Visit to the regional flying-club federation. Their clubs run weekend courses in aerial photography and want thirty radio-controlled six-rotor camera aircraft a year, each with a stabilised camera mount.

What they need:
- Carry a camera of 1.0 kg with its lens, up to 140 mm wide, on its 1/4-20 tripod thread.
- The camera turns all round without end, keeps the horizon through 30° of bank either way, and looks from 30° up to straight down. It should swing at 120°/s.
- With an 80° lens, the legs never show in the picture, from level to straight down.
- A second camera, 60 x 42 x 30 mm, faces forward for the pilot. It is cushioned and comes out for charging without opening the airframe.
- Clubs own 14 x 4.7 inch propellers on collets for 5 mm shafts, and chargers for four-cell (14.8 V) lithium packs.
- Eight minutes of hover with full load. Full thrust at least twice the loaded weight. Under 6.5 kg ready to fly.
- At most 1.3 m over the turning propellers. With propellers off, it stores assembled in a space 1.0 x 1.0 m and 0.4 m high.
- Students land badly: 3 g on one foot, on grass or a hall floor, without damage.
- Outdoors in dry weather only.
- An instructor can cut all power by hand, without tools.
- Club benches have hand tools and little else. A broken arm or leg must be changed there without soldering.

Our own shop turns, mills, routs, saws, bends, welds and prints. Our suppliers cast, mould, stamp, spin, laser-cut, cut gears, anodise and assemble circuit boards.

**Design reasoning**

**What the aircraft has to bear**

I budget 4.0 kg for the empty aircraft, but adding up the pieces gives nearer 4.5 kg, so I size on that. With camera and propellers it is 5.6 kg, or 55 N. Twice that weight asks for 110 N, and six rotors at 20 N give 120 N. A 3 g landing on one foot is 3 x 5.6 x 9.81 = 165 N. These two loads, thrust at the arm tips and the blow at one foot, set most of the structure.

**Six 14 inch discs inside 1.3 m**

Three arms with rotors in pairs, one above the other, would be smaller, but the lower rotor works in the upper one's wake and loses thrust I can't spare. A flat ring of six fits. In a hexagon the neighbours stand as far apart as each stands from the centre. At 400 mm, discs of 356 mm pass with 44 mm between them, and the whole measures 1,156 mm.

**Legs that turn with the camera**

Legs fixed to the hub cross the picture once the camera pans. Retracting legs need drives and latches that a bad landing would break. So the pan axis lies above the legs: three legs and the camera hang from one carrier and turn together. The camera looks out between two legs. The nearest end of a foot lies 139 mm ahead, 188 mm aside and 105 mm below the tilt axis, so without roll it never comes closer than 47° to the line of sight. An 80° lens needs 40°. That holds up to about 10° of roll; further over, a foot comes into view.

The price is that landing loads pass through the pan bearing, and that the pan servo alone holds the legs. At stall it holds 2.4 N m, so 2.4 / 0.232 = 10 N sideways on a foot can turn it.

**Arms clamped between two plates**

Each arm is a 20 x 1 mm G10 tube. With 294 mm free beyond the hub, 20 N lifts its tip by about 20 x 294³ / (3 x 18,000 x 2,701) = 3.5 mm. A 12 x 1 mm tube would lift five times as far. The tube also carries the motor's three wires.

Two 2 mm plates, 30 mm apart, hold each arm in acetal clamps at 53 and 102 mm from the centre. At 500 N a bolt and a friction of 0.2, one clamp resists 2 x 0.2 x 1,000 N x 10 mm = 4 N m of twist. Acetal creeps, so a screw into a plug in the arm's root and a dowel at the motor mount hold the arm and motor if the grip fades.

The hub plates, pan deck, carrier, leg plates, hanger sides and yoke plates are G10. Aluminium of the same thickness would be nearly half as heavy again, and would screen the radios taped under the top plate. Most other plates, such as the motor plates and the camera's tray, are phenolic laminate.

**The pan bearing takes the landing**

If the whole 165 N acts at 232 mm from the axis, the moment is 38 N m. Two 6804 bearings 18 mm apart then see 2.1 kN each, against a static rating of 2.4 kN. If the aircraft drifts as it lands, friction can push the foot outward and add to that. At a friction of 0.5 it adds 82 N x 243 mm = 20 N m, which makes 3.2 kN a bearing: too much. The bearings must stand about 30 mm apart, which brings it to 2 kN. They sit in a turned aluminium housing on a 3 mm G10 deck, which hangs under the hub in six rubber grommets. A bolt, sleeve and wide washer through each keep the deck from falling if the rubber tears.

Endless pan rules out a plain cable, so a six-way slip ring sits in the hollow shaft. Two ways carry the 3 A that two stalled servos draw.

Each leg hangs from a 10 mm square aluminium tube. The moment at its outer carrier bolt is 165 N x 154 mm = 25 N m. The drilled tube alone would reach about 350 MPa and yield. With a bonded 7075 liner it stays near 230 MPa, under the tube's yield of about 275.

**Three axes, one servo**

A camera 20 mm out of balance asks for 0.2 N m. On roll, the tilt drive on one arm adds about 0.1. A standard 0.9 N m servo, used at a third of stall, gives only 0.3 when coupled directly. Through 3:1 with a tenth lost it gives 0.8 N m steadily and 2.4 at stall, at 420 / 3 = 140°/s. One servo type then serves all three axes.

Roll and tilt use toothed belts, 22 to 66 teeth, which run with little backlash. Pan uses a 24-tooth brass pinion on a 72-tooth 7075 gear round the hollow shaft. Its play is 0.08 mm at 28.8 mm radius, or 0.16°.

The roll axle is a 5 mm ground shaft in two flanged bearings either side of the yoke's rear beam. Tilt runs in three small flanged bearings. A dowel in the tilt axle moves in a curved slot and stops the tilt just past each end, at 30° up and 120° down. When the aircraft leans 30° away from the view, the camera needs all of that to look straight down; a slot that ended at 90° would leave it 30° short. A camera 140 mm wide, with its back 45 mm behind the tilt axis, then rises at worst to 80 mm above that axis. The stabiliser under the carrier lies at 86 mm and the hanger at 85 mm, so the back must lie no further behind. The camera's ends must also stand less than 80 mm above the tray: half-way down in 30° of roll, an upper corner 38 mm above the axis rises to 0.87 x √(45² + 38²) + 0.5 x 70 = 86 mm. With tilt and roll both at their ends, which only a bank beyond 40° asks for, a lower corner would reach 87 mm and touch the stabiliser. The tray has four cross slots, so that the camera can be shifted into balance.

**Current, fuses and wires**

Two 4 Ah packs in parallel give 8 Ah. At an estimated 40 A in hover, 80% of that lasts 9.6 minutes. One pack would last little more than half as long. Full current is about 74 A a pack, so each has an 80 A fuse and a 90 A plug. The plugs are splayed to let a finger between them.

A power board feeds six speed controllers, each limited to 24 A, and three separately fused 6 V rails, so that a stalled servo can't pull down the flight controller. The motors are bought 530 rpm/V outrunners: 23 A of useful current gives 0.41 N m.

**Making thirty a year**

Thirty sets don't carry moulds. Plates are routed from sheet, so inside corners keep a cutter radius and tabs have relief notches at their roots. Yoke webs are laser-cut aluminium with reamed seats. Most round metal pieces are turned, and tubes are sawn. Servos, motors, bearings, belts, packs, radios and screws are bought.

**Building and mending**

Arms are built first, with motor and plugged lead. They are laid into the lower clamp halves on the bottom plate and held by their root screws. The top plate, already carrying its boards, closes the hub. The pan unit hangs under it, then the controllers. The gimbal is built complete with its legs and goes on with four screws from below and one plug. The packs come last.

A leg comes off with two bolts. An arm unplugs and lifts out whole, but the packs, the gimbal, the nose cage's two pins and the top plate's 24 bolts must come off first.

**Against the brief**

- Camera of 1.0 kg and 140 mm: met, with 145 mm clear between the tray's nuts, for a camera set in the middle. At 3 g it bends the tray to about 23 MPa, against some 100. The 6.35 mm tripod screw fits the 6.6 mm slots.
- Endless pan, 30° of roll each way, tilt 30° up to 90° down: met with the aircraft level. Straight down is also met in a 30° bank, for a camera whose back lies within 45 mm of the tilt axis. A camera whose ends stand 80 mm or more above the tray can touch the stabiliser half-way down in 30° of roll, which is a miss for such a camera: the stabiliser must move out of its way. When the aircraft banks toward the view, the tilt loses that angle at its upper end, which is a miss. At 60° up it would look into the carrier, whose front edge, 94 mm above the tilt axis and 69.5 mm ahead, stands at about 54°: is a level view high enough for the clubs when the aircraft leans 30° toward it?
- 120°/s: 140°/s unloaded; with a camera, to be tested.
- Legs out of the picture: missed beyond about 10° of roll, and beyond about 115° down. Without roll it is 47° against 40°, from level to straight down. At 30° of roll it is about 25°, and at 120° down, which the tilt slot allows for steep banks, the rear foot comes to about 35°. I see no cheap cure: would the clubs take a lens under 50° for steep banks?
- Pilot's camera: met. It sits in a cage, 46 mm high and 32 mm deep inside, on five rubber dampers, and with two pins out and its video lead unplugged it pulls off the upper dampers with the cage's top and front.
- Propellers and chargers: met, with 5 mm shafts and four-cell packs.
- Eight minutes: 9.6 estimated, to be tested.
- Twice the weight in thrust: 2.2 estimated, to be tested.
- Under 6.5 kg: 5.6 kg estimated, to be weighed.
- 1.3 m over propellers: met, 1,156 mm. Storage: met, 856 mm across and 356 mm high.
- 3 g on one foot: missed when friction pushes the foot outward, until the pan bearings stand further apart. The rest is not yet shown. For the leg plates, 270 N estimated on a smooth floor, against 165 N, to be tested. I estimate that a pair of leg plates 2 mm thick would sway out, elastically, at 80 N if the foot slides and at 200 N if it grips. The leg plates are therefore 3 mm thick, which gives 80 x (3/2)³ = 270 N on a sliding foot and adds about 50 g. On grass the leg plates should pass; both need drop tests, as does the pan deck. Sums are missing for the carrier's 2 mm top plate, which alone passes the 38 N m to the pan shaft, and for the pan servo's gears when a foot catches sideways. A thicker plate or a slipping clutch may follow.
- Dry weather: met, with nothing sealed against rain.
- Power cut by hand: missed while the propellers turn, met once they stop. Two plugs pull out by hand, but they lie inside the ring of rotors, so the motors must be disarmed by radio first. A label across the plugs' sockets says so, and forbids reaching in while a propeller turns, even if disarming fails. For that case a cut-off worked from outside the rotors must be added.
- Repairs without soldering: met, if spare arms are stocked complete with motor and plugged lead. The plug is too wide to pass through an arm's lead holes.

Weak spots that I accept: the pan's 0.16° of play, arms that flex, and arm ends and propeller tips only about 17° and 22° above the tilt axis, which an 80° lens can see even when level.

Open points, not yet in the model that follows:
- Waiting for the clubs' answer: the lens for steep banks, and how far up the camera must look in them.
- To be drawn: the outside cut-off, the stabiliser's new place and the pan bearings' wider spacing.

design.py (build123d, millimetres) builds the pieces and their assembly, and ends with product, the parts list, where each made piece names the folder of its shop programs. Its other words: bodies: what moves as one, the first standing still; joins: how the copies of a body hold; joints: a tree, each at 0 in the pose drawn; stops: copies that meet at the end of a range; couples: gears, screws, belts and cables; cables: drawn only; order: each copy with the way it comes from, and how far; show: about six seconds of the product at work; carries: the load of its use; yearly: how many are made in a year; spec: the ratings, loads, sizes and flows of such a product; drives: what moves each axis; tools: tool points with their payload; balances: it walks, flies, swims or balances. Part 1 of 3:

FILE: design.py
import math

from build123d import *

# The nose points to -x. Flat pieces lie on z = 0, as they do on the router.
# The user's 14 x 4.7 inch propellers go on the bare 5 mm shafts by collet adapters, and the user's camera on the tray.
# Every screw has a lock nut, a nylon thread or medium threadlocker. The laminate's cut edges are broken and sealed with resin.

# ---- common sizes
PLATE = 2
M3_CLEAR, M25_CLEAR, M2_CLEAR = 3.2, 2.7, 2.2
SLOT_PLAY = 0.1  # a tab in its slot
RELIEF_R, NOTCH_R = 1.1, 0.8  # beside each routed tab, and at the corners of a square-ended slot

# ---- booms and clamps
BOOM_ANGLES = [30 + 60 * k for k in range(6)]
GAP_ANGLES = [60 * k for k in range(6)]  # between the booms
BOOM_Z, BOOM_D, BOOM_WALL = 265, 20, 1
MOTOR_R = 400
CLAMP_W, CLAMP_H, CLAMP_T, CLAMP_GAP = 38, 30, 8, 0.4
CLAMP_BITE = 0.04  # the saddles are so much smaller than the boom
BOLT_Y = 15
INNER_CLAMP_R, OUTER_CLAMP_R, MOTOR_CLAMP_X = 53, 102, 23.5
BOOM_FROM, BOOM_TO = INNER_CLAMP_R - CLAMP_T / 2, MOTOR_R + MOTOR_CLAMP_X + CLAMP_T / 2
STRIP_T = 1
CLAMP_PIN, PIN_SEAT, PIN_CLEAR, PIN_SUNK = (3, 8), 2.9, 3.05, 3.5  # dowels that set the outer hub clamps and clock the motor mounts
PINNED_R = MOTOR_R - MOTOR_CLAMP_X
BOOM_PLUG = (17.9, 9, CLAMP_T)  # outside, bore, length: a screw into it holds each arm down and clocks it
LEAD_HOLE_D, LEAD_IN_R, LEAD_OUT_X = 9.5, 85, -12.5  # phase wires into and out of the boom
GROMMET_BORE, GROMMET_D, GROMMET_LIP = 7.5, 12.5, 1
MOTOR_WAIST, SHAFT_HOLE_D = 26, 8

# ---- hub
HUB_FLOOR, HUB_ROOF = BOOM_Z - CLAMP_H / 2, BOOM_Z + CLAMP_H / 2
HUB_UNDER, HUB_TOP = HUB_FLOOR - PLATE, HUB_ROOF + PLATE
EAR_R, EAR_ROOT_R, EAR_ROOT_Y = 113, 101, 24
NOSE_X, NOSE_Y = -115, 49
GAP_WINDOW_R, GAP_WINDOW = 83, (16, 20)
BOOM_WINDOW_R, BOOM_WINDOW = 76, (30, 14)
HUB_OPENING_D, HUB_SERVO_OPENING = 53, (46, 25)  # for the pan unit and its plugs
TONGUE_ANGLE, TONGUE_R, TONGUE_W = 300, 142, 34
COMPASS_R, COMPASS, COMPASS_HOLES, COMPASS_PAD_T = 124, (30, 32, 1.6), (23, 25), 1

# ---- keyed connectors: a socket's length, width and height, how deep its plug goes in, and the plug's grip
XT90, XT90_PINS = (20, 21, 10, 10, 14), 11  # Amass XT90-S, minus on the chamfered side
XT30 = (12.5, 13.6, 5.2, 6, 10)  # Amass XT30 (2+2)
MR30 = (14, 11.5, 5.2, 6, 8)  # Amass MR30
SOCKET_WALL, PIN_BACK, PIN_PLAY, PIN_L = 0.8, 1.5, 0.2, 2.6  # a board socket's pins stand PIN_BACK from its closed end
FEED_PINS, PHASE_PINS = [(-1, 1.7), (4, 1.7), (-5, 0.7)], [(-3.5, 1.7), (0, 1.7), (3.5, 1.7)]  # across, diameter: plus, minus, pulse; the three phases
LEAD_PLUG, LEAD_PLUG_PITCH = (5.5, 5, 2), 1.5  # JST ZE, 2 A a contact: height, depth, grip
PLUG_PITCH = 1.25  # JST GH, and the flat leads

# ---- packs
PACK, PACK_Y, PACK_END_R, PACK_EDGE_R = (138, 46, 27), 59.5, 5, 2  # four cells of 4 Ah need this height
PACK_PAD, PACK_PAD_AT = (20, 38, 1.6), (28.5, 62)
SUNK_HEAD_D = 6.72  # ISO 10642 M3: the bolts under the packs lie flush
PACK_Z = HUB_TOP + PACK_PAD[2]
SOCKET_AT, SOCKET_SPLAY, BED_T = (66, 8.5), 15, 4  # the back of a socket's plus pin; splayed, so that a finger goes between the plugs
SOCKET_Z = HUB_TOP + BED_T + XT90[2] / 2
FUSE = (14, 7.5, XT90[2])  # 12.5 x 10 x 6.7, on edge in a sleeve
WARNING, WARNING_X = (14, 52, 1), 74  # a label across both sockets, clear of the fuses and the plugs
PACK_WINDOW_X, PACK_WINDOW = 36.5, (9, 31)
LEAD_WINDOW_Y, LEAD_WINDOW = -30, (50, 9)

# ---- boards
BOARD_T, PACK_VOLTS, MOTOR_AMPS, SERVO_AMPS = 1.6, 14.8, 24, 1.5
FLIGHT_BOARD, BOARD_HOLES = (71, 46), (63, 38)
FLIGHT_POST_H, POWER_POST_H, ESC_POST_H, POST_AF = 8, 8, 16, 5.5
POWER_BOARD_AF, POWER_TAB_R, POWER_TAB_W, FEED_MOUTH_R = 90, 64, 14, 65  # a tab holds each controller's socket out between the clamps
FEED_PIN_R = FEED_MOUTH_R - XT30[0] + PIN_BACK
POWER_Z = HUB_ROOF - POWER_POST_H - BOARD_T
FLIGHT_Z = HUB_TOP + FLIGHT_POST_H
ESC_BOARD, ESC_CUT, ESC_AT = (29, 88), 14, (72.5, 22)  # its middle: along and across its boom
ESC_Z = HUB_UNDER - ESC_POST_H - BOARD_T
ESC_HOLES = [(-9.5, -39), (-9.5, 39)]
ESC_MOUTH = (4.5, -ESC_AT[1])  # of the motor's socket, under the board and in line with the boom
ESC_PHASES = [(ESC_MOUTH[0] - MR30[0] + PIN_BACK, ESC_MOUTH[1] + y) for y, _ in PHASE_PINS]
ESC_PLUS, ESC_MINUS, ESC_SIGNAL = (11, 40.5), (5.5, 37), (12, 20)
CAP_D, CAP_L, CAP_X, CAP_PITCH, CAP_LEAD = 10, 12.5, -1, 5, (0.6, 4)
WIRE_HOLE, MAIN_WIRE_HOLE = 2.15, 3.1
PACK_PAD_R, PACK_PLUS_Y, PACK_MINUS_Y = 35.5, 4.5, 12  # the packs' wires on the power board
FLIGHT_PLUGS = {"power": -16, "receiver": -1.5, "radio": 8.5, "compass": 19}  # x on the near edge
RADIO, RADIO_R = (20, 32, 7), 76

# ---- motor: 3026 outrunner
MOTOR_D, BASE_H, CAN_FROM, CAN_TO, RIM_TO, MOTOR_H, CAP_TOP_D = 38, 8.5, 9, 40.5, 44, 51.5, 27
SHAFT_D, SHAFT_TOP = 5, 73.5
CAP_VENTS, CAP_VENT_R, CAP_VENT, CAP_HOLE_R, CAP_HOLE = 4, 14.3, (7, 7.5), 11.5, (2.5, 3)  # a small hole between each two vents
MOTOR_HOLES = [(12.5, 45), (9.5, 135), (12.5, 225), (9.5, 315)]  # M3 on the 25 and 19 mm cross
STATOR_D, STATOR_FROM, STATOR_L, STATOR_TEETH, TUBE_D = 30, 12, 26, 12, 14
MAGNETS, AIR_GAP, CAN_BORE = 14, 0.4, 35.2
MOTOR_BEARING, MOTOR_BEARING_Z = (5, 11, 5), (2, 33)  # 685

# ---- nose cage
CAGE_GAP = 6  # to the hub's plates
CAGE_H = CLAMP_H + 2 * PLATE + 2 * CAGE_GAP
CAGE_FRONT_X, CAGE_BACK_X, CAGE_W = -154, -120, 92
CAGE_NOSE_X, CAGE_TAB, CAGE_TAB_OUT, CAGE_TAB_PITCH = -158, 16, 6, 26
CAGE_PIN = (1.5, 8)  # through the front's outer tabs, under the bottom
CAGE_PINS_AT = [(side * CAGE_TAB_PITCH, -(CAGE_H + CAGE_PIN[0]) / 2 - PLATE) for side in (1, -1)]
DAMPER_AT, DAMPER_NECK, DAMPER_BALL, DAMPER_LIP = [(-106, 41), (-106, -41), (-84, 0)], 7.5, 11, (9.5, 1)
CAMERA, CAMERA_U, CAMERA_PAD_T = (60, 42, 30), -5, 2  # u: to the right, seen from ahead
CAGE_WINDOW_X, CAGE_WINDOW = (CAGE_FRONT_X + CAGE_BACK_X) / 2 + 1, (21, 85)
CAMERA_SEAT = (21, 30, CAMERA_PAD_T)
LENS_AT, LENS_D, LENS_OUT = (8.5, 3), 21, 7
DISPLAY_AT, DISPLAY = (-25, 7), (15, 19)
BUTTON_AT, LAMP_AT = (-11.5, -10), (-25, -11)

# ---- servo: standard size, 25-tooth spline
SERVO, SERVO_UNDER, SERVO_OFFSET = (40, 20, 37), 28.5, 10  # z = 0 under its ears; its middle from the output
SERVO_EARS, SERVO_HOLES, EAR_HOLE_D = (54.5, 19, 2.5), (48, 10), 4.3
SERVO_WINDOW = (41.5, 21)  # a servo slides 0.5 each way on its screws, to set its belt or its mesh
SPLINE_D, SPLINE_ROOT_D, SPLINE_TEETH, SPLINE_FROM, SPLINE_TO = 5.9, 5.3, 25, 10, 14
PINION_FROM, PINION_WEB, PINION_BORE = 10.5, 2, 6.2
SOCKET_DEPTH = SPLINE_TO - PINION_FROM

# ---- pan unit
PAN_X, PAN_POSE = 4, 1
MOUNT_R, MOUNT_D, MOUNT_NECK, MOUNT_OVER, MOUNT_UNDER = 62, 13, 9, 7, 3  # rubber grommets in the deck: their height over it and under it
SLEEVE_D, DECK_WASHER = 5, (12, M3_CLEAR, 1)  # the washer is wider than the deck's hole, so the deck can't fall
DECK_T, DECK_ARM_W, DECK_ROOT_R = 3, 18, 51
DECK_TOP = HUB_UNDER - MOUNT_OVER
DECK_Z = DECK_TOP - DECK_T
MOUNT_H = MOUNT_OVER + DECK_T + MOUNT_UNDER
PAN_BEARING, PAN_SEAT, PAN_JOURNAL, BEARING_SPAN = (20, 32, 7), 31.98, 19.99, 18
HOUSING_D, HOUSING_H, HOUSING_BORE, HOUSING_PCD, SPIGOT_D, SPIGOT_L = 47, 19, 29, 42, 36, 10
PAN_FLANGE_D, PAN_FLANGE_T, PAN_PCD, PAN_PILOT_D, PAN_COLLAR_D, GEAR_BORE = 40, 4, 32, 17, 23, 23.1
SHAFT_BORE, SPACER_D, SPACER_STEP = 13, 28, 1.5  # the slip ring's plug passes through the shaft; the spacer's belly keeps it in line until the shaft is in
PAN_SHIM = (26, 20.1, 0.5)  # DIN 988: it lifts the circlip clear of the outer ring
CIRCLIP, CIRCLIP_LUG, CIRCLIP_GROOVE_W = (19, 23, 1.2), 4, 1.3  # DIN 471, 20 mm: groove, outside, thickness
MODULE, GEAR_TEETH, PAN_PINION_TEETH, GEAR_W, PAN_PINION_W, BACKLASH = 0.8, 72, 24, 5, 7, 0.04  # it comes off each wheel's teeth; the mesh is set at assembly
PAN_CENTRES = MODULE * (GEAR_TEETH + PAN_PINION_TEETH) / 2
PAN_SERVO_FACE, PAN_SERVO_ANGLE = 210, 188  # the way its side faces, and where its output lies from the pan axis
SLIP_RING, SLIP_ROTOR = (12.4, 19.5), (5, 6)

# ---- carrier and legs
LEG_ANGLES = [0, 120, 240]
CARRIER_Z, BAR, BAR_WALL = 205, 10, 1
BAR_Z = CARRIER_Z + PLATE + BAR / 2
CARRIER_TOP = CARRIER_Z + 2 * PLATE + BAR
CARRIER_SIDE, CARRIER_CORNER_R, CARRIER_RIM, SPOKE_W, CARRIER_HUB_R = 69.5, 55, 16, 20, 27
BAR_FROM, BAR_TO, BAR_BOLTS, LEG_BOLTS = 44, 188, (53, 78), (155, 180)
LINER, LINER_L = 7.8, 140  # bonded into the tube: at the outer bolt they bear 30 N m without yielding, and 60 before they fold
LEG_T = 3  # at 2, a pair would sway out when a foot slides in a hard landing
FOOT_R, FOOT_Z, FOOT_D, FOOT_WALL, FOOT_L = 232, 5.5, 6, 1, 53
LEG_OUTLINE = [(146, 219, 4), (143, 205, 10), (220, 0, 11), (244, 0, 11), (189, 203, 20), (188.5, 219, 6)]
LEG_WINDOWS = [
    [(153, 202), (192, 171), (183, 205)],
    [(151, 196), (163, 163), (189, 168)],
    [(166, 160), (203, 135), (194, 165)],
    [(165, 157), (176, 129), (198, 133)],
    [(182, 125), (212, 96), (204, 128)],
    [(180, 120), (191, 91), (208, 94)],
    [(198, 86), (222, 58), (213, 89)],
    [(197, 81), (207, 53), (219, 55)],
    [(211, 49), (231, 24), (224, 51)],
    [(215, 35), (224, 11), (234, 13)],
]
LEG_HOLES = [(193.5, 168), (212.5, 92), (195, 87), (234, 19)]
STABILISER, STABILISER_XY, STABILISER_PITCH = (34, 29, 8), (20, 38), 9  # under the carrier, square to the roll and tilt axes

# ---- hanger: x from the pan axis, z from the roll axis
GIMBAL_Z, ROLL_POSE = 111, -1.2
HANGER_W, HANGER_TOP, HANGER_FOOT = 36, CARRIER_Z - GIMBAL_Z, -19  # width between its sides
CROSS_T, CROSS_FRONT_X, CROSS_REAR_X = 3, 85, 120
CROSS_TAB, CROSS_TABS_Z = 10, (-8, 22)
HANGER_OUTLINE = [(82, HANGER_FOOT, 3), (89.5, HANGER_FOOT, 3), (89.5, 33, 2), (118.5, 33, 2), (118.5, HANGER_FOOT, 3), (125.5, HANGER_FOOT, 3), (125.5, 56, 25),
                  (52, HANGER_TOP, 20), (-24, HANGER_TOP, 2), (-24, 85, 4), (28, 85, 30), (82, 45, 25)]
HANGER_WINDOWS = [
    [(89, 40, 2), (119.5, 40, 2), (117, 55, 7), (70, 60, 1.5), (89, 47, 8)],
    [(49, 75, 1.2), (62, 67, 4), (94, 64.5, 2), (88, 71, 3)],
    [(42, 84, 1.2), (48, 79, 2), (72, 78, 1.2), (58, 85, 3)],
]
HANGER_HOLES = [(102.5, 61), (67, 63)]
TIES_X, TIE_Z = (92, 116), 36.5
BLOCK, BLOCKS_X, BLOCK_HOLES_Y = 8, (-19, 36), 5.5
BLOCK_Z = HANGER_TOP - BLOCK / 2
POST_D, POST_HOLE = 5, 9
ROLL_BEARING = (5, 16, 5, 18, 1)  # F625: bore, outside, width, flange, its thickness
ROLL_AXLE_L, ROLL_SPACER_D, ROLL_SPACER_BORE, AXLE_SEAT, ROLL_SEAT = 40, 8, 5.1, 5.03, 16.1  # the seats leave room for retaining compound
CLIP_AT, CLIP_BASE, CLIP_BORE, CLIP_OFF = (78, 62), (10, 4, 1), 5.6, 4  # holds the leads on the far side

# ---- yoke: the webs' outer faces lie at the same distance on the arms (y) and the beam (x)
YOKE_OUT, YOKE_IN, YOKE_TIP, YOKE_T = 118, 90, -24, PLATE
WEB_H, WEB_T, WEB_OUT, WEB_IN, WEB_TAB = 31, 2, 116, 92, 8
SERVO_WEB_T = 3  # the two webs that are tapped for a servo
ARM_WEB_FROM, OUTER_WEB_TO, INNER_WEB_TO, REAR_WEB_Y, FRONT_WEB_Y = -16, 110, 91.8, 110, 112.8
ARM_TABS, BEAM_TABS = (-2, 78), (-49, -78, -26, 26, 78)  # the first of each locates its web, where the plate is stout
POSTS = [(x, side * y) for side in (1, -1) for x, y in ((-19.5, 113.5), (-19.5, 94.5), (113.5, 113.5), (108, 10))]
ARM_WINDOWS, BEAM_WINDOWS, YOKE_WINDOW_W = [(4, 30), (46, 38), (91, 36)], [(31, 30), (69, 34)], 14  # middle, length
YOKE_LEAD_X = 101
WEB_WINDOW_H = 22
TRIM_AT, TRIM_D, TRIM_OUT, TRIM_BUSH = (-38, 5), 13, 7, (6, 6)
TILT_BEARING, TILT_SEAT = (5, 10, 4, 11.6, 0.8), 10.03  # MF105, in retaining compound
FAR_HOLE_D = 23
TILT_RANGE, TILT_OVERRUN = (-120, 30), 1
STOP_PIN, STOP_SEAT, STOP_R, STOP_SLOT_W = (4, 12), 3.98, 9.5, 4.4  # a dowel in the tilt axle's flange runs in a slot of the inner web

# ---- belt drives: HTD 3M, 240 mm, 6 wide
BELT_PITCH, PITCH_LINE, GROOVE_D, GROOVE_DEPTH, TIP_R = 3, 0.38, 1.9, 1.3, 0.3
WHEEL_TEETH, PINION_TEETH, BELT_CENTRES = 66, 22, 49.5
WHEEL_OD, PINION_OD = (teeth * BELT_PITCH / math.pi - 2 * PITCH_LINE for teeth in (WHEEL_TEETH, PINION_TEETH))
BELT_W, BELT_T = 6, 1.2
WHEEL_D, FLANGE_T, CORE_W, PINION_W, WHEEL_FROM = 68.5, 1, 7, 9, 127
WHEEL_W = CORE_W + 2 * FLANGE_T
WHEEL_HUB_R, WHEEL_RIM_R, WHEEL_SPOKE, WHEEL_PCD = 15, 26.5, 6, 24
WHEEL_EYE_R, WHEEL_EYE_ANGLE, WHEEL_EYE_D, WHEEL_SLIT = 23, 153, 7.5, 2.2
WHEEL_SLOT_R, WHEEL_SLOT_ANGLE, WHEEL_SLOT = 21, 108, (11, 6)
HUB_D, HUB_T, HUB_BOSS_D = 30, 6, 6.5
SET_SCREW_ANGLES, SET_SCREW_L = (180, 90), 12  # each on a flat of the axle

# ---- cradle
CRADLE_Y, CHEEK_W, CHEEK_TOP, CHEEK_FOOT_W, CHEEK_FOOT = 80, 33, 26, 26, -48
CHEEK_ROWS, CHEEK_SIDE_ROWS = (5, (9, 15, 21)), (11, (4, 13))  # x, and z each way from the axis
TRAY_Z, TRAY_T, TRAY_TAB, TRAY_TAB_X = -45, 3, 3.5, 7.5
TRAY_OUTLINE = [(-13, CRADLE_Y, 0), (-13, 58, 30), (-2, 20, 30), (-2, -20, 30), (-13, -58, 30), (-13, -CRADLE_Y, 0),
                (13, -CRADLE_Y, 0), (22, -67, 20), (59, -32, 8), (59, 32, 8), (22, 67, 20), (13, CRADLE_Y, 0)]
TRAY_SLOTS_X, TRAY_SLOT = (9, 20.5, 32, 43.5), (44, 6.6)  # for a 1/4-20 camera screw
TRAY_WINDOWS = [((12, 63), (39, 35)), ((2, 53), (20, 34))]
TRAY_NUT_Y, TRAY_NUT_SLOT, TRAY_SCREW_L = 75, (5.2, 2.8), 10
SQUARE_NUT = (5.5, 5.5, 2.4)  # M3, of full height
AXLE_D, AXLE_FLANGE_D, AXLE_FLANGE_T, AXLE_PLAY, AXLE_FLAT, AXLE_TAP = 5, 27, 5, 0.02, 0.5, 6
AXLE_FROM = CRADLE_Y + PLATE
AXLE_SHOULDER = WEB_IN - TILT_BEARING[4] - AXLE_FROM
AXLE_HOLES = [(CHEEK_ROWS[0] * a, CHEEK_ROWS[1][0] * b) for a in (1, -1) for b in (1, -1)]

UP = (Align.CENTER, Align.CENTER, Align.MIN)
DOWN = (Align.CENTER, Align.CENTER, Align.MAX)


# ---------------------------------------------------------------- helpers
def polar(r, angle, across=0):
    c, s = math.cos(math.radians(angle)), math.sin(math.radians(angle))
    return (r * c - across * s, r * s + across * c)


def rounded(corners, r=0):
    """A polygon with round corners: (x, y), or (x, y, its own radius)."""
    with BuildSketch() as s:
        with BuildLine():
            FilletPolyline(*[c[:2] for c in corners], radius=[c[2] if len(c) > 2 else r for c in corners], close=True)
        make_face()
    return s.sketch


def ring(d, bore):
    with BuildSketch() as s:
        Circle(d / 2)
        Circle(bore / 2, mode=Mode.SUBTRACT)
    return s.sketch


def section(points):
    """Half the section of a round piece: (radius, z)."""
    with BuildSketch(Plane.XZ) as s:
        Polygon(*points, align=None)
    return s.sketch


def reliefs(width):
    """The two notches at the root of a tab that points along y."""
    with BuildSketch() as s:
        with GridLocations(width + 2 * RELIEF_R, 0, 2, 1):
            Circle(RELIEF_R)
    return s.sketch


def tab_slot(tab, thickness):
    with BuildSketch() as s:
        SlotCenterToCenter(tab, thickness + SLOT_PLAY)
    return s.sketch


def locating_slot(tab, thickness):
    """Its square ends set a tab lengthwise."""
    with BuildSketch() as s:
        Rectangle(tab + SLOT_PLAY, thickness + SLOT_PLAY)
        with GridLocations(tab + SLOT_PLAY - 2 * NOTCH_R, thickness + SLOT_PLAY, 2, 2):
            Circle(NOTCH_R)
    return s.sketch


def keyed(width, height):
    """A connector's section, across x: the chamfers on its +y side are its key."""
    with BuildSketch(Plane.YZ) as s:
        Rectangle(width, height)
        chamfer(s.vertices().group_by(Axis.X)[-1], height / 4)
    return s.sketch


def spline():
    steps = 2 * SPLINE_TEETH
    return [polar((SPLINE_ROOT_D if k % 2 else SPLINE_D) / 2, 360 * k / steps) for k in range(steps)]


def involute_gear(teeth):
    """A spur gear's outline, with a tooth on +x."""
    pitch = MODULE * teeth / 2
    base, tip, root = pitch * math.cos(math.radians(20)), pitch + MODULE, pitch - 1.25 * MODULE
    inv = lambda r: math.tan(a := math.acos(min(base / r, 1))) - a
    half = lambda r: math.degrees((math.pi * MODULE / 2 - BACKLASH) / (2 * pitch) + inv(pitch) - inv(r))
    start, step = max(base, root), 360 / teeth
    with BuildSketch() as s:
        with BuildLine():
            for k in range(teeth):
                for side in (-1, 1):
                    at = lambda r: polar(r, k * step + side * half(r))
                    if start > root:
                        Line(at(root), at(start))
                    ThreePointArc(at(start), at(pitch), at(tip))
                Line(polar(tip, k * step - half(tip)), polar(tip, k * step + half(tip)))
                Line(polar(root, k * step + half(root)), polar(root, (k + 1) * step - half(root)))
        make_face()
    return s.sketch


def groove_circle(od):
    return od / 2 - GROOVE_DEPTH + GROOVE_D / 2


def tip_angle(od):
    """From the middle of a groove to the centre of the round tip beside it."""
    groove, tip, apart = groove_circle(od), od / 2 - TIP_R, GROOVE_D / 2 + TIP_R
    return math.degrees(math.acos((groove ** 2 + tip ** 2 - apart ** 2) / (2 * groove * tip)))


def belt_teeth(od, teeth, start=0):
    """An HTD 3M pulley's outline: round grooves, and round tips that let the belt's teeth roll in."""
    step, half = 360 / teeth, tip_angle(od)
    with BuildSketch() as s:
        with BuildLine():
            for a in (start + k * step for k in range(teeth)):
                middle = Vector(polar(groove_circle(od), a))
                flanks = [middle + (Vector(polar(od / 2 - TIP_R, a + side * half)) - middle).normalized() * GROOVE_D / 2 for side in (-1, 1)]
                RadiusArc(polar(od / 2, a - half), flanks[0], -TIP_R)
                ThreePointArc(flanks[0], polar(od / 2 - GROOVE_DEPTH, a), flanks[1])
                RadiusArc(flanks[1], polar(od / 2, a + half), -TIP_R)
                RadiusArc(polar(od / 2, a + half), polar(od / 2, a + step - half), -od / 2)
        make_face()
    return s.sketch


# ---------------------------------------------------------------- booms
def make_boom():
    with BuildPart() as p:
        with BuildSketch(Plane.YZ):
            add(ring(BOOM_D, BOOM_D - 2 * BOOM_WALL))
        extrude(amount=BOOM_TO - BOOM_FROM)
        with Locations((LEAD_IN_R - BOOM_FROM, 0, 0)):
            Cylinder(LEAD_HOLE_D / 2, BOOM_D, align=DOWN, mode=Mode.SUBTRACT)
        with Locations((MOTOR_R + LEAD_OUT_X - BOOM_FROM, 0, 0)):
            Cylinder(LEAD_HOLE_D / 2, BOOM_D, align=UP, mode=Mode.SUBTRACT)
        for r, d in ((INNER_CLAMP_R, M25_CLEAR), (PINNED_R, PIN_CLEAR)):  # drilled in one jig
            with Locations((r - BOOM_FROM, 0, 0)):
                Cylinder(d / 2, BOOM_D, align=DOWN, mode=Mode.SUBTRACT)
    return p.part


def make_boom_plug():
    """Its screw comes from -y"""
    outside, bore, length = BOOM_PLUG
    with BuildPart() as p:
        extrude(ring(outside, bore), length)
        chamfer(p.edges().sort_by(SortBy.LENGTH)[-2:], 0.4)
        with Locations(Plane((0, -outside / 2, length / 2), z_dir=(0, -1, 0))):
            Hole(2.5 / 2, outside / 2)  # M2.5
    return p.part


def make_clamp_half():
    """The boom's axis is z; the bolts run along y."""
    with BuildPart() as p:
        with BuildSketch():
            with Locations((0, CLAMP_GAP / 2)):
                Rectangle(CLAMP_W, (CLAMP_H - CLAMP_GAP) / 2, align=(Align.CENTER, Align.MIN))
            Circle((BOOM_D - CLAMP_BITE) / 2, mode=Mode.SUBTRACT)
        extrude(amount=CLAMP_T)
        with BuildSketch(Plane.XZ):
            with Locations((BOLT_Y, CLAMP_T / 2), (-BOLT_Y, CLAMP_T / 2)):
                Circle(M3_CLEAR / 2)
            with Locations((0, CLAMP_T / 2)):
                Circle(PIN_SEAT / 2)  # grips a dowel, or clears the root screw
        extrude(amount=-CLAMP_H, mode=Mode.SUBTRACT)
    return p.part


def make_clamp_strip():
    with BuildPart() as p:
        with BuildSketch():
            RectangleRounded(CLAMP_T, CLAMP_W, 1)
            with GridLocations(0, 2 * BOLT_Y, 1, 2):
                Circle(M3_CLEAR / 2, mode=Mode.SUBTRACT)
        extrude(amount=STRIP_T)
    return p.part


def make_motor_plate():
    end, side, ear = MOTOR_CLAMP_X + CLAMP_T / 2, CLAMP_W / 2, MOTOR_CLAMP_X - CLAMP_T / 2
    edge = [(end, side, 3.5), (ear, side, 3), (ear - 4, MOTOR_WAIST / 2, 4), (4 - ear, MOTOR_WAIST / 2, 4), (-ear, side, 3), (-end, side, 3.5)]
    with BuildPart() as p:
        with BuildSketch():
            add(rounded(edge + [(-x, -y, r) for x, y, r in edge]))
            with GridLocations(2 * MOTOR_CLAMP_X, 2 * BOLT_Y, 2, 2):
                Circle(M3_CLEAR / 2, mode=Mode.SUBTRACT)
            with Locations(*[polar(*h) for h in MOTOR_HOLES]):
                Circle(M3_CLEAR / 2, mode=Mode.SUBTRACT)
            Circle(SHAFT_HOLE_D / 2, mode=Mode.SUBTRACT)
            with Locations((LEAD_OUT_X, 0)):
                Circle(LEAD_HOLE_D / 2, mode=Mode.SUBTRACT)
        extrude(amount=PLATE)
    return p.part


# ---------------------------------------------------------------- hub
def hub_outline(tongue):
    corners = []
    for a in BOOM_ANGLES:
        ear = [(*polar(r, a, y), radius) for r, y, radius in ((EAR_ROOT_R, -EAR_ROOT_Y, 10), (EAR_R, -CLAMP_W / 2, 4), (EAR_R, CLAMP_W / 2, 4), (EAR_ROOT_R, EAR_ROOT_Y, 10))]
        if a == 150:
            ear[2:] = [(*polar(EAR_R, a, 3), 4), (NOSE_X, NOSE_Y, 7)]
        if a == 210:
            ear[:2] = [(NOSE_X, -NOSE_Y, 7), (*polar(EAR_R, a, -3), 4)]
        if tongue and a == TONGUE_ANGLE - 30:
            root = polar(EAR_ROOT_R, -30, EAR_ROOT_Y)[0]
            ear += [(*polar(r, TONGUE_ANGLE, side * TONGUE_W / 2), 4) for r, side in ((root, -1), (TONGUE_R, -1), (TONGUE_R, 1), (root, 1))]
        corners += ear
    with BuildSketch() as s:
        add(rounded(corners))
        with PolarLocations(0, 6, BOOM_ANGLES[0]):
            with Locations(*[(r, y) for r in (INNER_CLAMP_R, OUTER_CLAMP_R) for y in (BOLT_Y, -BOLT_Y)]):
                Circle(M3_CLEAR / 2, mode=Mode.SUBTRACT)
        with PolarLocations(BOOM_WINDOW_R, 6, BOOM_ANGLES[0]):
            RectangleRounded(*BOOM_WINDOW, 5, mode=Mode.SUBTRACT)
    return s.sketch


INNER_BOLTS = [polar(INNER_CLAMP_R, a, y) for a in BOOM_ANGLES for y in (-BOLT_Y, BOLT_Y)]
SUNK_BOLTS = [(x, y) for x, y in INNER_BOLTS if abs(y) > PACK_Y - PACK[1] / 2]


def make_top_plate():
    with BuildPart() as p:
        with BuildSketch():
            add(hub_outline(tongue=False))
            with Locations(*[Rot(0, 0, a) * Pos(GAP_WINDOW_R, 0) for a in GAP_ANGLES if a != 180]):
                RectangleRounded(*GAP_WINDOW, 4, mode=Mode.SUBTRACT)
            with Locations((PACK_WINDOW_X, 0)):
                RectangleRounded(*PACK_WINDOW, 4, mode=Mode.SUBTRACT)
            with Locations((0, LEAD_WINDOW_Y)):
                SlotOverall(*LEAD_WINDOW, mode=Mode.SUBTRACT)
            with GridLocations(*BOARD_HOLES, 2, 2):
                Circle(M3_CLEAR / 2, mode=Mode.SUBTRACT)
            with Locations(*DAMPER_AT):
                Circle(DAMPER_NECK / 2, mode=Mode.SUBTRACT)
        extrude(amount=PLATE)
        with Locations(*[(x, y, PLATE) for x, y in SUNK_BOLTS]):
            CounterSinkHole(M3_CLEAR / 2, SUNK_HEAD_D / 2, PLATE, 90)
    return p.part


def make_bottom_plate():
    with BuildPart() as p:
        with BuildSketch():
            add(hub_outline(tongue=True))
            with Locations((PAN_X, 0)):
                Circle(HUB_OPENING_D / 2, mode=Mode.SUBTRACT)
            with Locations(PAN_SERVO_FLAT * Pos(SERVO_OFFSET, 0)):
                RectangleRounded(*HUB_SERVO_OPENING, 4, mode=Mode.SUBTRACT)
            with PolarLocations(GAP_WINDOW_R, 6):
                RectangleRounded(*GAP_WINDOW, 4, mode=Mode.SUBTRACT)
            with PolarLocations(MOUNT_R, 6):
                Circle(M3_CLEAR / 2, mode=Mode.SUBTRACT)
            for r, d in ((INNER_CLAMP_R, M25_CLEAR), (OUTER_CLAMP_R, PIN_CLEAR)):  # root screws and dowels
                with PolarLocations(r, 6, BOOM_ANGLES[0]):
                    Circle(d / 2, mode=Mode.SUBTRACT)
            with PolarLocations(0, 6, BOOM_ANGLES[0]):
                with Locations(*[(ESC_AT[0] + x, ESC_AT[1] + y) for x, y in ESC_HOLES]):
                    Circle(M3_CLEAR / 2, mode=Mode.SUBTRACT)
            with Locations(Rot(0, 0, TONGUE_ANGLE) * Pos(COMPASS_R, 0)):
                with GridLocations(*COMPASS_HOLES, 2, 2):
                    Circle(M2_CLEAR / 2, mode=Mode.SUBTRACT)
            with Locations(*DAMPER_AT[:2]):
                Circle(DAMPER_NECK / 2, mode=Mode.SUBTRACT)
        extrude(amount=PLATE)
    return p.part


def make_socket_bed():
    """Insulates the packs' sockets and fuses from the top plate, and lifts their wires over the bolts' heads"""
    outer, fused = (XT90_PINS + XT90[1]) / 2, FUSE[1] / 2
    corners = [polar(along, SOCKET_SPLAY, across) for along, across in ((XT90[0], outer), (0, outer), (0, fused), (-FUSE[0], fused))]
    side = [(SOCKET_AT[0] + x, SOCKET_AT[1] + y) for x, y in corners]
    with BuildPart() as p:
        extrude(rounded(side + [(x, -y) for x, y in side[::-1]], 2), BED_T, dir=(0, 0, 1))
    return p.part


# ---------------------------------------------------------------- boards
def make_speed_controller():
    x, y = ESC_BOARD[0] / 2, ESC_BOARD[1] / 2
    with BuildPart() as p:
        with BuildSketch():
            Polygon((-x, -y), (x - ESC_CUT, -y), (x, ESC_CUT - y), (x, y), (-x, y), align=None)
            with Locations(*ESC_HOLES):
                Circle(M3_CLEAR / 2, mode=Mode.SUBTRACT)
            with Locations(ESC_PLUS, ESC_MINUS):
                Circle(WIRE_HOLE / 2, mode=Mode.SUBTRACT)
            with Locations(*ESC_PHASES):
                Circle((PHASE_PINS[0][1] + PIN_PLAY) / 2, mode=Mode.SUBTRACT)
        extrude(amount=BOARD_T)
    return p.part


def make_power_board():
    with BuildPart() as p:
        with BuildSketch() as outline:
            RegularPolygon(POWER_BOARD_AF / 2, 6, major_radius=False)
            with PolarLocations(POWER_TAB_R / 2, 6):
                Rectangle(POWER_TAB_R, POWER_TAB_W)
            fillet(outline.vertices(), 1)
            for across, d in FEED_PINS:
                with Locations(*[polar(FEED_PIN_R, a, across) for a in GAP_ANGLES]):
                    Circle((d + PIN_PLAY) / 2, mode=Mode.SUBTRACT)
            with Locations((PACK_PAD_R, 0)):
                SlotCenterToCenter(2 * PACK_PLUS_Y, MAIN_WIRE_HOLE, rotation=90, mode=Mode.SUBTRACT)
                with GridLocations(0, 2 * PACK_MINUS_Y, 1, 2):
                    Circle(MAIN_WIRE_HOLE / 2, mode=Mode.SUBTRACT)
            with GridLocations(*BOARD_HOLES, 2, 2):
                Circle(M3_CLEAR / 2, mode=Mode.SUBTRACT)
        extrude(amount=BOARD_T)
    return p.part


def make_flight_board():
    with BuildPart() as p:
        with BuildSketch():
            RectangleRounded(*FLIGHT_BOARD, 3)
            with GridLocations(*BOARD_HOLES, 2, 2):
                Circle(M3_CLEAR / 2, mode=Mode.SUBTRACT)
        extrude(amount=BOARD_T)
    return p.part


# ---------------------------------------------------------------- nose cage
def cage_deck(rear):
    """The part that the cage's top and bottom share; rear: its corners behind the dampers, on +y."""
    side = [(CAGE_NOSE_X, 47, 6), (-108, 52, 20), *rear]
    with BuildSketch() as s:
        add(rounded(side + [(x, -y, r) for x, y, r in side[::-1] if y]))
        with Locations((CAGE_WINDOW_X, 0)):
            RectangleRounded(*CAGE_WINDOW, 4, mode=Mode.SUBTRACT)
        with Locations(*[Pos(x + PLATE / 2, k * CAGE_TAB_PITCH) * Rot(0, 0, 90) for x in (CAGE_FRONT_X, CAGE_BACK_X) for k in (-1, 0, 1)]):
            add(tab_slot(CAGE_TAB, PLATE), mode=Mode.SUBTRACT)
        with Locations(*DAMPER_AT[:2]):
            Circle(DAMPER_NECK / 2, mode=Mode.SUBTRACT)
    return s.sketch


def make_cage_top():
    window = [(-113, 30, 2), (-99, 30, 3), (-95, 33, 1.5), (-85, 14, 1.5), (-96, 8, 8)]
    with BuildPart() as p:
        with BuildSketch():
            add(cage_deck([(-96, 50, 8), (-72, 0, 12)]))
            add(rounded(window + [(x, -y, r) for x, y, r in window[::-1]]), mode=Mode.SUBTRACT)
            with Locations(DAMPER_AT[2]):
                Circle(DAMPER_NECK / 2, mode=Mode.SUBTRACT)
        extrude(amount=PLATE)
    return p.part


def make_cage_bottom():
    with BuildPart() as p:
        with BuildSketch():
            add(cage_deck([(-97, 51, 7), (-97, 32, 7), (-114, 30, 4)]))
            with Locations((CAGE_WINDOW_X, -CAMERA_U)):  # a bar under the camera
                Rectangle(CAGE_WINDOW[0], CAMERA_SEAT[1] + 8)
                with GridLocations(0, CAMERA_SEAT[1] + 16, 1, 2):
                    RectangleRounded(CAGE_WINDOW[0], 16, 4, mode=Mode.SUBTRACT)
        extrude(amount=PLATE)
    return p.part


def cage_wall():
    with BuildSketch() as s:
        Rectangle(CAGE_W, CAGE_H)
        with GridLocations(CAGE_TAB_PITCH, 0, 3, 1):
            RectangleRounded(CAGE_TAB, CAGE_H + 2 * CAGE_TAB_OUT, 3.5)
        with GridLocations(CAGE_TAB_PITCH, CAGE_H, 3, 2):
            add(reliefs(CAGE_TAB), mode=Mode.SUBTRACT)
    return s.sketch


def make_cage_front():
    with BuildPart() as p:
        with BuildSketch():
            add(cage_wall())
            with Locations(LENS_AT):
                Circle(LENS_D / 2 + 0.5, mode=Mode.SUBTRACT)
            with Locations(DISPLAY_AT):
                RectangleRounded(*DISPLAY, 1.5, mode=Mode.SUBTRACT)
            with Locations(BUTTON_AT):
                Circle(6.5, mode=Mode.SUBTRACT)
            with Locations(LAMP_AT):
                Circle(5, mode=Mode.SUBTRACT)
            with Locations(*CAGE_PINS_AT):
                Circle(CAGE_PIN[0] / 2, mode=Mode.SUBTRACT)
            add(rounded([(-11, 19.5, 2.5), (-11, 4, 1.5), (1, 19.5, 2)]), mode=Mode.SUBTRACT)
            add(rounded([(41, 19.5, 2), (16, 19.5, 1.5), (24.5, 11, 10), (24.5, -12, 14), (-1, -12, 3), (-1, -19, 3), (41, -19, 2)]), mode=Mode.SUBTRACT)
        extrude(amount=PLATE)
    return p.part


def make_cage_back():
    with BuildPart() as p:
        with BuildSketch():
            add(cage_wall())
            with Locations((CAMERA_U, 0)):
                RectangleRounded(40, 28, 8, mode=Mode.SUBTRACT)
            add(rounded([(41, 19, 2), (20, 19, 1.5), (28, 0, 30), (20, -19, 1.5), (41, -19, 2)]), mode=Mode.SUBTRACT)
        extrude(amount=PLATE)
    return p.part


# ---------------------------------------------------------------- pan unit
PAN_OUTPUT = polar(PAN_CENTRES, PAN_SERVO_ANGLE)
PAN_SERVO_FLAT = Pos(PAN_X + PAN_OUTPUT[0], PAN_OUTPUT[1]) * Rot(0, 0, PAN_SERVO_FACE + 90)
HOUSING_HOLES = [polar(HOUSING_PCD / 2, a) for a in BOOM_ANGLES]
LID_HOLES = HOUSING_HOLES[1::2]
SHAFT_SEAT = DECK_TOP - SPIGOT_L - CARRIER_TOP  # heights on the pan shaft, from its flange's underside
SHAFT_SHIM = SHAFT_SEAT + BEARING_SPAN + PAN_BEARING[2]
SHAFT_GROOVE = SHAFT_SHIM + PAN_SHIM[2]
SHAFT_END = SHAFT_GROOVE + CIRCLIP_GROOVE_W + 1.5
PAN_HOLES = [polar(PAN_PCD / 2, 45 * k) for k in range(8)]


def make_pan_deck():
    half = DECK_ARM_W / 2
    arm = ((DECK_ROOT_R, -half, 3), (MOUNT_R + half, -half, 8), (MOUNT_R + half, half, 8), (DECK_ROOT_R, half, 3))
    with BuildPart() as p:
        with BuildSketch():
            add(rounded([(*polar(r, a, y), radius) for a in GAP_ANGLES for r, y, radius in arm]))
            with PolarLocations(MOUNT_R, 6):
                Circle(MOUNT_NECK / 2, mode=Mode.SUBTRACT)
            with Locations((PAN_X, 0)):
                Circle((SPIGOT_D + SLOT_PLAY) / 2, mode=Mode.SUBTRACT)
                with Locations(*HOUSING_HOLES):
                    Circle(M25_CLEAR / 2, mode=Mode.SUBTRACT)
            with Locations(PAN_SERVO_FLAT * Pos(SERVO_OFFSET, 0)):
                RectangleRounded(*SERVO_WINDOW, 1.5, mode=Mode.SUBTRACT)
                with GridLocations(*SERVO_HOLES, 2, 2):
                    Circle(M3_CLEAR / 2, mode=Mode.SUBTRACT)
        extrude(amount=DECK_T)
    return p.part


def make_pan_housing():
    """z = 0 on the deck; its spigot goes through the deck and holds the lower bearing."""
    r, spigot, seat, bore = HOUSING_D / 2, SPIGOT_D / 2, PAN_SEAT / 2, HOUSING_BORE / 2
    foot, low, high = -SPIGOT_L, PAN_BEARING[2] - SPIGOT_L, BEARING_SPAN - SPIGOT_L
    with BuildPart() as p:
        revolve(section([(seat + 0.3, foot), (spigot - 0.3, foot), (spigot, foot + 0.3), (spigot, 0), (r, 0), (r, HOUSING_H - 0.3), (r - 0.3, HOUSING_H),
                         (seat + 0.3, HOUSING_H), (seat, HOUSING_H - 0.3), (seat, high), (bore, high), (bore, low), (seat, low), (seat, foot + 0.3)]), Axis.Z)
        with BuildSketch():
            with Locations(*HOUSING_HOLES):
                Circle(2.5 / 2)  # M2.5 from each end
        extrude(amount=HOUSING_H, mode=Mode.SUBTRACT)
    return p.part


def make_pan_spacer():
    """Between the bearings' inner rings."""
    bore, end, belly, length = (PAN_BEARING[0] + 0.1) / 2, PAN_COLLAR_D / 2, SPACER_D / 2, BEARING_SPAN - PAN_BEARING[2]
    with BuildPart() as p:
        revolve(section([(bore + 0.5, 0), (end, 0), (end, SPACER_STEP), (belly, SPACER_STEP), (belly, length - SPACER_STEP), (end, length - SPACER_STEP), (end, length),
                         (bore + 0.5, length), (bore, length - 0.5), (bore, 0.5)]), Axis.Z)
    return p.part


def make_pan_lid():
    with BuildPart() as p:
        with BuildSketch():
            add(ring(HOUSING_D + 1, SLIP_RING[0] + 0.1))
            with Locations(*LID_HOLES):
                Circle(M25_CLEAR / 2, mode=Mode.SUBTRACT)
        extrude(amount=PLATE)
    return p.part


def make_pan_shaft():
    pilot, flange, collar, seat, groove = PAN_PILOT_D / 2, PAN_FLANGE_D / 2, PAN_COLLAR_D / 2, PAN_JOURNAL / 2, CIRCLIP[0] / 2
    wide, bore = CIRCLIP_GROOVE_W, SHAFT_BORE / 2
    with BuildPart() as p:
        revolve(section([(bore, -PLATE), (pilot - 0.3, -PLATE), (pilot, 0.3 - PLATE), (pilot, 0), (flange, 0), (flange, PAN_FLANGE_T), (collar, PAN_FLANGE_T), (collar, SHAFT_SEAT),
                         (seat, SHAFT_SEAT), (seat, SHAFT_GROOVE), (groove, SHAFT_GROOVE), (groove, SHAFT_GROOVE + wide), (seat, SHAFT_GROOVE + wide), (seat, SHAFT_END - 0.4),
                         (seat - 0.4, SHAFT_END), (bore, SHAFT_END)]), Axis.Z)
        with BuildSketch():
            with Locations(*PAN_HOLES):
                Circle(3 / 2)  # M3: four for the gear, four for the carrier
        extrude(amount=PAN_FLANGE_T, mode=Mode.SUBTRACT)
    return p.part


def make_pan_gear():
    with BuildPart() as p:
        with BuildSketch():
            add(involute_gear(GEAR_TEETH))
            Circle(GEAR_BORE / 2, mode=Mode.SUBTRACT)
            with Locations(*PAN_HOLES):  # its own four screws, and room for the tips of the carrier's
                Circle(M3_CLEAR / 2, mode=Mode.SUBTRACT)
        extrude(amount=GEAR_W)
    return p.part


def pinion_bore(width):
    """The spline socket, the screw's hole and its counterbore."""
    with BuildPart() as p:
        with BuildSketch():
            Polygon(*spline(), align=None)
        extrude(amount=SOCKET_DEPTH)
        Cylinder(M3_CLEAR / 2, width, align=UP)
        with Locations((0, 0, SOCKET_DEPTH + PINION_WEB)):
            Cylinder(PINION_BORE / 2, width, align=UP)
    return p.part


def make_pan_pinion():
    with BuildPart() as p:
        extrude(involute_gear(PAN_PINION_TEETH), PAN_PINION_W)
        add(pinion_bore(PAN_PINION_W), mode=Mode.SUBTRACT)
    return p.part


# ---------------------------------------------------------------- carrier and legs
def carrier_outline(inset=0):
    with BuildSketch() as s:
        add(rounded([polar(2 * (CARRIER_SIDE - inset), a) for a in LEG_ANGLES], CARRIER_CORNER_R - inset))
    return s.sketch


def make_carrier_top():
    with BuildPart() as p:
        with BuildSketch():
            add(carrier_outline())
            Circle(PAN_PILOT_D / 2 + 0.05, mode=Mode.SUBTRACT)
            with PolarLocations(PAN_PCD / 2, 4, 45):
                Circle(M3_CLEAR / 2, mode=Mode.SUBTRACT)
            with Locations(*[polar(r, a) for a in LEG_ANGLES for r in BAR_BOLTS]):
                Circle(M3_CLEAR / 2, mode=Mode.SUBTRACT)
            with PolarLocations(CARRIER_SIDE - CARRIER_RIM - 2, 3, 60):
                SlotOverall(50, 12, rotation=90, mode=Mode.SUBTRACT)
        extrude(amount=PLATE)
    return p.part


def make_carrier_bottom():
    with BuildSketch() as windows:
        add(carrier_outline(CARRIER_RIM))
        Circle(CARRIER_HUB_R, mode=Mode.SUBTRACT)
        with PolarLocations(CARRIER_SIDE / 2, 3):
            Rectangle(CARRIER_SIDE, SPOKE_W, mode=Mode.SUBTRACT)
        fillet([v for v in windows.vertices() if any(abs(abs(polar(v.X, -a, v.Y)[1]) - SPOKE_W / 2) < 0.01 for a in LEG_ANGLES)], 2)
    with BuildPart() as p:
        with BuildSketch():
            add(carrier_outline())
            add(windows.faces().sort_by(Axis.Y)[:2], mode=Mode.SUBTRACT)  # the far bay stays shut and carries the stabiliser
            Circle(SHAFT_BORE / 2, mode=Mode.SUBTRACT)  # for the slip ring's plug
            with PolarLocations(PAN_PCD / 2, 4, 45):
                Circle(3.5, mode=Mode.SUBTRACT)  # for the driver
            with Locations(*[polar(r, a) for a in LEG_ANGLES for r in BAR_BOLTS], *[(x, side * BLOCK_HOLES_Y) for x in BLOCKS_X for side in (1, -1)]):
                Circle(M3_CLEAR / 2, mode=Mode.SUBTRACT)
        extrude(amount=PLATE)
    return p.part


def bar_holes():
    with BuildPart() as p:
        with Locations(*[(r - BAR_FROM, 0, 0) for r in BAR_BOLTS]):
            Cylinder(M3_CLEAR / 2, BAR)
        with Locations(*[(r - BAR_FROM, 0, 0) for r in LEG_BOLTS]):
            Cylinder(M3_CLEAR / 2, BAR, rotation=(90, 0, 0))
    return p.part


def make_leg_bar():
    with BuildPart() as p:
        with BuildSketch(Plane.YZ):
            Rectangle(BAR, BAR)
            Rectangle(BAR - 2 * BAR_WALL, BAR - 2 * BAR_WALL, mode=Mode.SUBTRACT)
        extrude(amount=BAR_TO - BAR_FROM)
        add(bar_holes(), mode=Mode.SUBTRACT)
    return p.part


def make_bar_liner():
    with BuildPart() as p:
        with BuildSketch(Plane.YZ):
            Rectangle(LINER, LINER)
        extrude(amount=LINER_L)
        add(bar_holes(), mode=Mode.SUBTRACT)
    return p.part

def make_leg_plate():
    """x from the pan axis, y from the floor."""
    with BuildPart() as p:
        with BuildSketch():
            add(rounded(LEG_OUTLINE))
            for window in LEG_WINDOWS:
                add(rounded(window, 1.5), mode=Mode.SUBTRACT)
            with Locations(*[(r, BAR_Z) for r in LEG_BOLTS]):
                Circle(M3_CLEAR / 2, mode=Mode.SUBTRACT)
            with Locations(*LEG_HOLES):
                Circle(M25_CLEAR / 2, mode=Mode.SUBTRACT)
            with Locations((FOOT_R, FOOT_Z)):
                Circle(FOOT_D / 2 + 0.05, mode=Mode.SUBTRACT)
        extrude(amount=LEG_T)
    return p.part


def make_foot():
    with BuildPart() as p:
        extrude(ring(FOOT_D, FOOT_D - 2 * FOOT_WALL), FOOT_L / 2, both=True)
    return p.part


# ---------------------------------------------------------------- hanger
def make_hanger_side():
    with BuildPart() as p:
        with BuildSketch():
            add(rounded(HANGER_OUTLINE))
            for window in HANGER_WINDOWS:
                add(rounded(window), mode=Mode.SUBTRACT)
            with Locations(*[Pos(x + CROSS_T / 2, z) * Rot(0, 0, 90) for x in (CROSS_FRONT_X, CROSS_REAR_X) for z in CROSS_TABS_Z]):
                add(tab_slot(CROSS_TAB, CROSS_T), mode=Mode.SUBTRACT)
            with Locations(*[(x, TIE_Z) for x in TIES_X], *[(x, BLOCK_Z) for x in BLOCKS_X]):
                Circle(M3_CLEAR / 2, mode=Mode.SUBTRACT)
            with Locations(*HANGER_HOLES):
                Circle(M25_CLEAR / 2, mode=Mode.SUBTRACT)
        extrude(amount=PLATE)
    return p.part


def cross_plate(top):
    with BuildSketch() as s:
        with Locations((0, HANGER_FOOT)):
            Rectangle(HANGER_W, top - HANGER_FOOT, align=(Align.CENTER, Align.MIN))
        with Locations(*[(0, z) for z in CROSS_TABS_Z]):
            Rectangle(HANGER_W + 2 * PLATE, CROSS_TAB)
        with Locations(*[Pos(side * HANGER_W / 2, z) * Rot(0, 0, 90) for side in (1, -1) for z in CROSS_TABS_Z]):
            add(reliefs(CROSS_TAB), mode=Mode.SUBTRACT)
        Circle(ROLL_SEAT / 2, mode=Mode.SUBTRACT)
    return s.sketch


def make_hanger_front():
    with BuildPart() as p:
        with BuildSketch():
            add(cross_plate(top=44))
            with Locations((0, 31)):
                RectangleRounded(25, 17, 3, mode=Mode.SUBTRACT)
        extrude(amount=CROSS_T)
    return p.part


def make_hanger_rear():
    with BuildPart() as p:
        with BuildSketch():
            add(cross_plate(top=49))
            add(rounded([(-12, 44), (12, 32), (12, 44)], 1.5), mode=Mode.SUBTRACT)
            add(rounded([(-12, 38), (-12, 24), (12, 24)], 1.5), mode=Mode.SUBTRACT)
            with PolarLocations(WHEEL_PCD / 2, 3):
                Circle(M3_CLEAR / 2, mode=Mode.SUBTRACT)
        extrude(amount=CROSS_T)
    return p.part


def make_hanger_block():
    with BuildPart() as p:
        Box(BLOCK, HANGER_W, BLOCK)
        with GridLocations(0, 2 * BLOCK_HOLES_Y, 1, 2):
            Cylinder(3 / 2, BLOCK, mode=Mode.SUBTRACT)  # M3
        for side in (1, -1):
            with Locations(Plane((0, side * HANGER_W / 2, 0), z_dir=(0, side, 0))):
                Hole(3 / 2, POST_HOLE)  # M3
    return p.part


def post(length):
    """A round spacer, tapped M3 at both ends."""
    with BuildPart() as p:
        Cylinder(POST_D / 2, length, align=UP)
        chamfer(p.edges().filter_by(GeomType.CIRCLE), 0.2)
        Cylinder(3 / 2, POST_HOLE, align=UP, mode=Mode.SUBTRACT)
        with Locations((0, 0, length)):
            Hole(3 / 2, POST_HOLE)
    return p.part


def make_hanger_tie():
    return post(HANGER_W)


def make_roll_spacer():
    with BuildPart() as p:
        extrude(ring(ROLL_SPACER_D, ROLL_SPACER_BORE), WEB_IN - CROSS_FRONT_X - CROSS_T - ROLL_BEARING[4])
    return p.part


def make_wheel_spacer():
    with BuildPart() as p:
        with BuildSketch():
            add(ring(HUB_D + 1, ROLL_SEAT))  # it seats the end of the rear bearing
            with PolarLocations(WHEEL_PCD / 2, 3):
                Circle(M3_CLEAR / 2, mode=Mode.SUBTRACT)
        extrude(amount=WHEEL_FROM - CROSS_REAR_X - CROSS_T)
    return p.part


# ---------------------------------------------------------------- yoke
def make_yoke_post():
    return post(WEB_H)


def make_yoke_plate():
    side = [(YOKE_IN, YOKE_IN, 10), (YOKE_TIP, YOKE_IN, 4), (YOKE_TIP, YOKE_OUT, 4), (YOKE_OUT, YOKE_OUT, 4)]
    middle, inner, outer, driven = (YOKE_IN + YOKE_OUT) / 2, WEB_IN + WEB_T / 2, WEB_OUT - WEB_T / 2, WEB_OUT - SERVO_WEB_T / 2
    with BuildPart() as p:
        with BuildSketch():
            add(rounded(side + [(x, -y, r) for x, y, r in side[::-1]]))
            for x, length in ARM_WINDOWS:
                with Locations((x, middle), (x, -middle)):
                    SlotOverall(length, YOKE_WINDOW_W, mode=Mode.SUBTRACT)
            for y, length in BEAM_WINDOWS:
                with Locations((middle, y), (middle, -y)):
                    SlotOverall(length, YOKE_WINDOW_W, rotation=90, mode=Mode.SUBTRACT)
            for thickness, arms, beam in ((WEB_T, (-inner, inner, outer), inner), (SERVO_WEB_T, (-driven,), driven)):
                for slot, along_arm, along_beam in ((locating_slot, ARM_TABS[:1], BEAM_TABS[:1]), (tab_slot, ARM_TABS[1:], BEAM_TABS[1:])):
                    with Locations(*[(x, y) for x in along_arm for y in arms], *[Pos(beam, y) * Rot(0, 0, 90) for y in along_beam]):
                        add(slot(WEB_TAB, thickness), mode=Mode.SUBTRACT)
            with Locations(*POSTS):
                Circle(M3_CLEAR / 2, mode=Mode.SUBTRACT)
            with Locations((YOKE_LEAD_X, 0)):
                Circle(LEAD_HOLE_D / 2, mode=Mode.SUBTRACT)  # servo leads
        extrude(amount=YOKE_T)
    return p.part


def web(start, end, tabs, windows, servo, tapped=False):
    """A yoke web with its tabs, its windows (from, to) and the window for a servo whose middle lies at servo."""
    with BuildSketch() as s:
        with Locations(((start + end) / 2, 0)):
            Rectangle(end - start, WEB_H)
        with Locations(*[(x, 0) for x in tabs]):
            Rectangle(WEB_TAB, WEB_H + 2 * YOKE_T)
        for a, b in windows:
            with Locations(((a + b) / 2, 0)):
                RectangleRounded(b - a, WEB_WINDOW_H, 1.2, mode=Mode.SUBTRACT)
        with Locations((servo, 0)):
            RectangleRounded(*SERVO_WINDOW, 1, mode=Mode.SUBTRACT)
            with GridLocations(*SERVO_HOLES, 2, 2):
                Circle((3 if tapped else 2.5) / 2, mode=Mode.SUBTRACT)  # M3 where the servo's ears lie
    return s.sketch


TILT_SERVO_X, ROLL_SERVO_Y = BELT_CENTRES - SERVO_OFFSET, BELT_CENTRES + SERVO_OFFSET
OUTER_WEB_WINDOWS = [(68, 88), (96, 107)]
OUTER_WEB_SLOT = (92, (14, 2.2))


def make_inner_web():
    down, raised = TILT_RANGE
    with BuildLine() as swing:
        CenterArc((0, 0), STOP_R, -raised - TILT_OVERRUN, raised - down + 2 * TILT_OVERRUN)
    with BuildPart() as p:
        with BuildSketch():
            add(web(ARM_WEB_FROM, INNER_WEB_TO, ARM_TABS, [(-13, -9.5), (68, 88)], TILT_SERVO_X))
            Circle(TILT_SEAT / 2, mode=Mode.SUBTRACT)
            SlotArc(swing.edge(), STOP_SLOT_W, mode=Mode.SUBTRACT)
        extrude(amount=WEB_T)
    return p.part


def outer_web(windows, tapped, hole):
    with BuildPart() as p:
        with BuildSketch():
            add(web(ARM_WEB_FROM, OUTER_WEB_TO, ARM_TABS, windows, TILT_SERVO_X, tapped))
            Circle(hole / 2, mode=Mode.SUBTRACT)
            with Locations((OUTER_WEB_SLOT[0], 0)):
                SlotOverall(*OUTER_WEB_SLOT[1], rotation=90, mode=Mode.SUBTRACT)
        extrude(amount=SERVO_WEB_T if tapped else WEB_T)
    return p.part


def make_drive_web():
    return outer_web([(-13, -9), *OUTER_WEB_WINDOWS], True, TILT_SEAT)


def make_far_web():
    return outer_web(OUTER_WEB_WINDOWS, False, FAR_HOLE_D)


def make_front_web():
    with BuildPart() as p:
        with BuildSketch():
            add(web(-FRONT_WEB_Y, FRONT_WEB_Y, BEAM_TABS, [(-110, -97), (-86, -58), (-26, -14), (14, 30), (97, 110)], ROLL_SERVO_Y))
            Circle(AXLE_SEAT / 2, mode=Mode.SUBTRACT)
            with Locations(TRIM_AT):
                Circle(TRIM_BUSH[0] / 2 + 0.15, mode=Mode.SUBTRACT)
        extrude(amount=WEB_T)
    return p.part


def make_rear_web():
    with BuildPart() as p:
        with BuildSketch():
            add(web(-REAR_WEB_Y, REAR_WEB_Y, BEAM_TABS, [(-106, -92), (-86, -58), (-52, -16), (16, 30), (90, 106)], ROLL_SERVO_Y, tapped=True))
            Circle(AXLE_SEAT / 2, mode=Mode.SUBTRACT)
        extrude(amount=SERVO_WEB_T)
    return p.part


# ---------------------------------------------------------------- belt drives
def wheel_holes():
    with BuildSketch() as windows:
        add(ring(2 * WHEEL_RIM_R, 2 * WHEEL_HUB_R))
        Rectangle(WHEEL_D, WHEEL_SPOKE, mode=Mode.SUBTRACT)
        Rectangle(WHEEL_SPOKE, WHEEL_D, mode=Mode.SUBTRACT)
        Rectangle(WHEEL_D, WHEEL_D, align=(Align.MAX, Align.MIN), mode=Mode.SUBTRACT)
        fillet(windows.vertices(), 3.5)
    with BuildSketch() as s:
        add(windows.sketch)
        with PolarLocations(WHEEL_SLOT_R, 1, WHEEL_SLOT_ANGLE):
            SlotOverall(*WHEEL_SLOT)
        with Locations(polar(WHEEL_EYE_R, WHEEL_EYE_ANGLE)):
            Circle(WHEEL_EYE_D / 2)
        with PolarLocations(WHEEL_PCD / 2, 6):
            Circle(M3_CLEAR / 2)
        Circle(AXLE_D / 2 + 0.05)
    return s.sketch


def make_wheel_flange():
    with BuildPart() as p:
        with BuildSketch():
            Circle(WHEEL_D / 2)
            add(wheel_holes(), mode=Mode.SUBTRACT)
        extrude(amount=FLANGE_T)
    return p.part
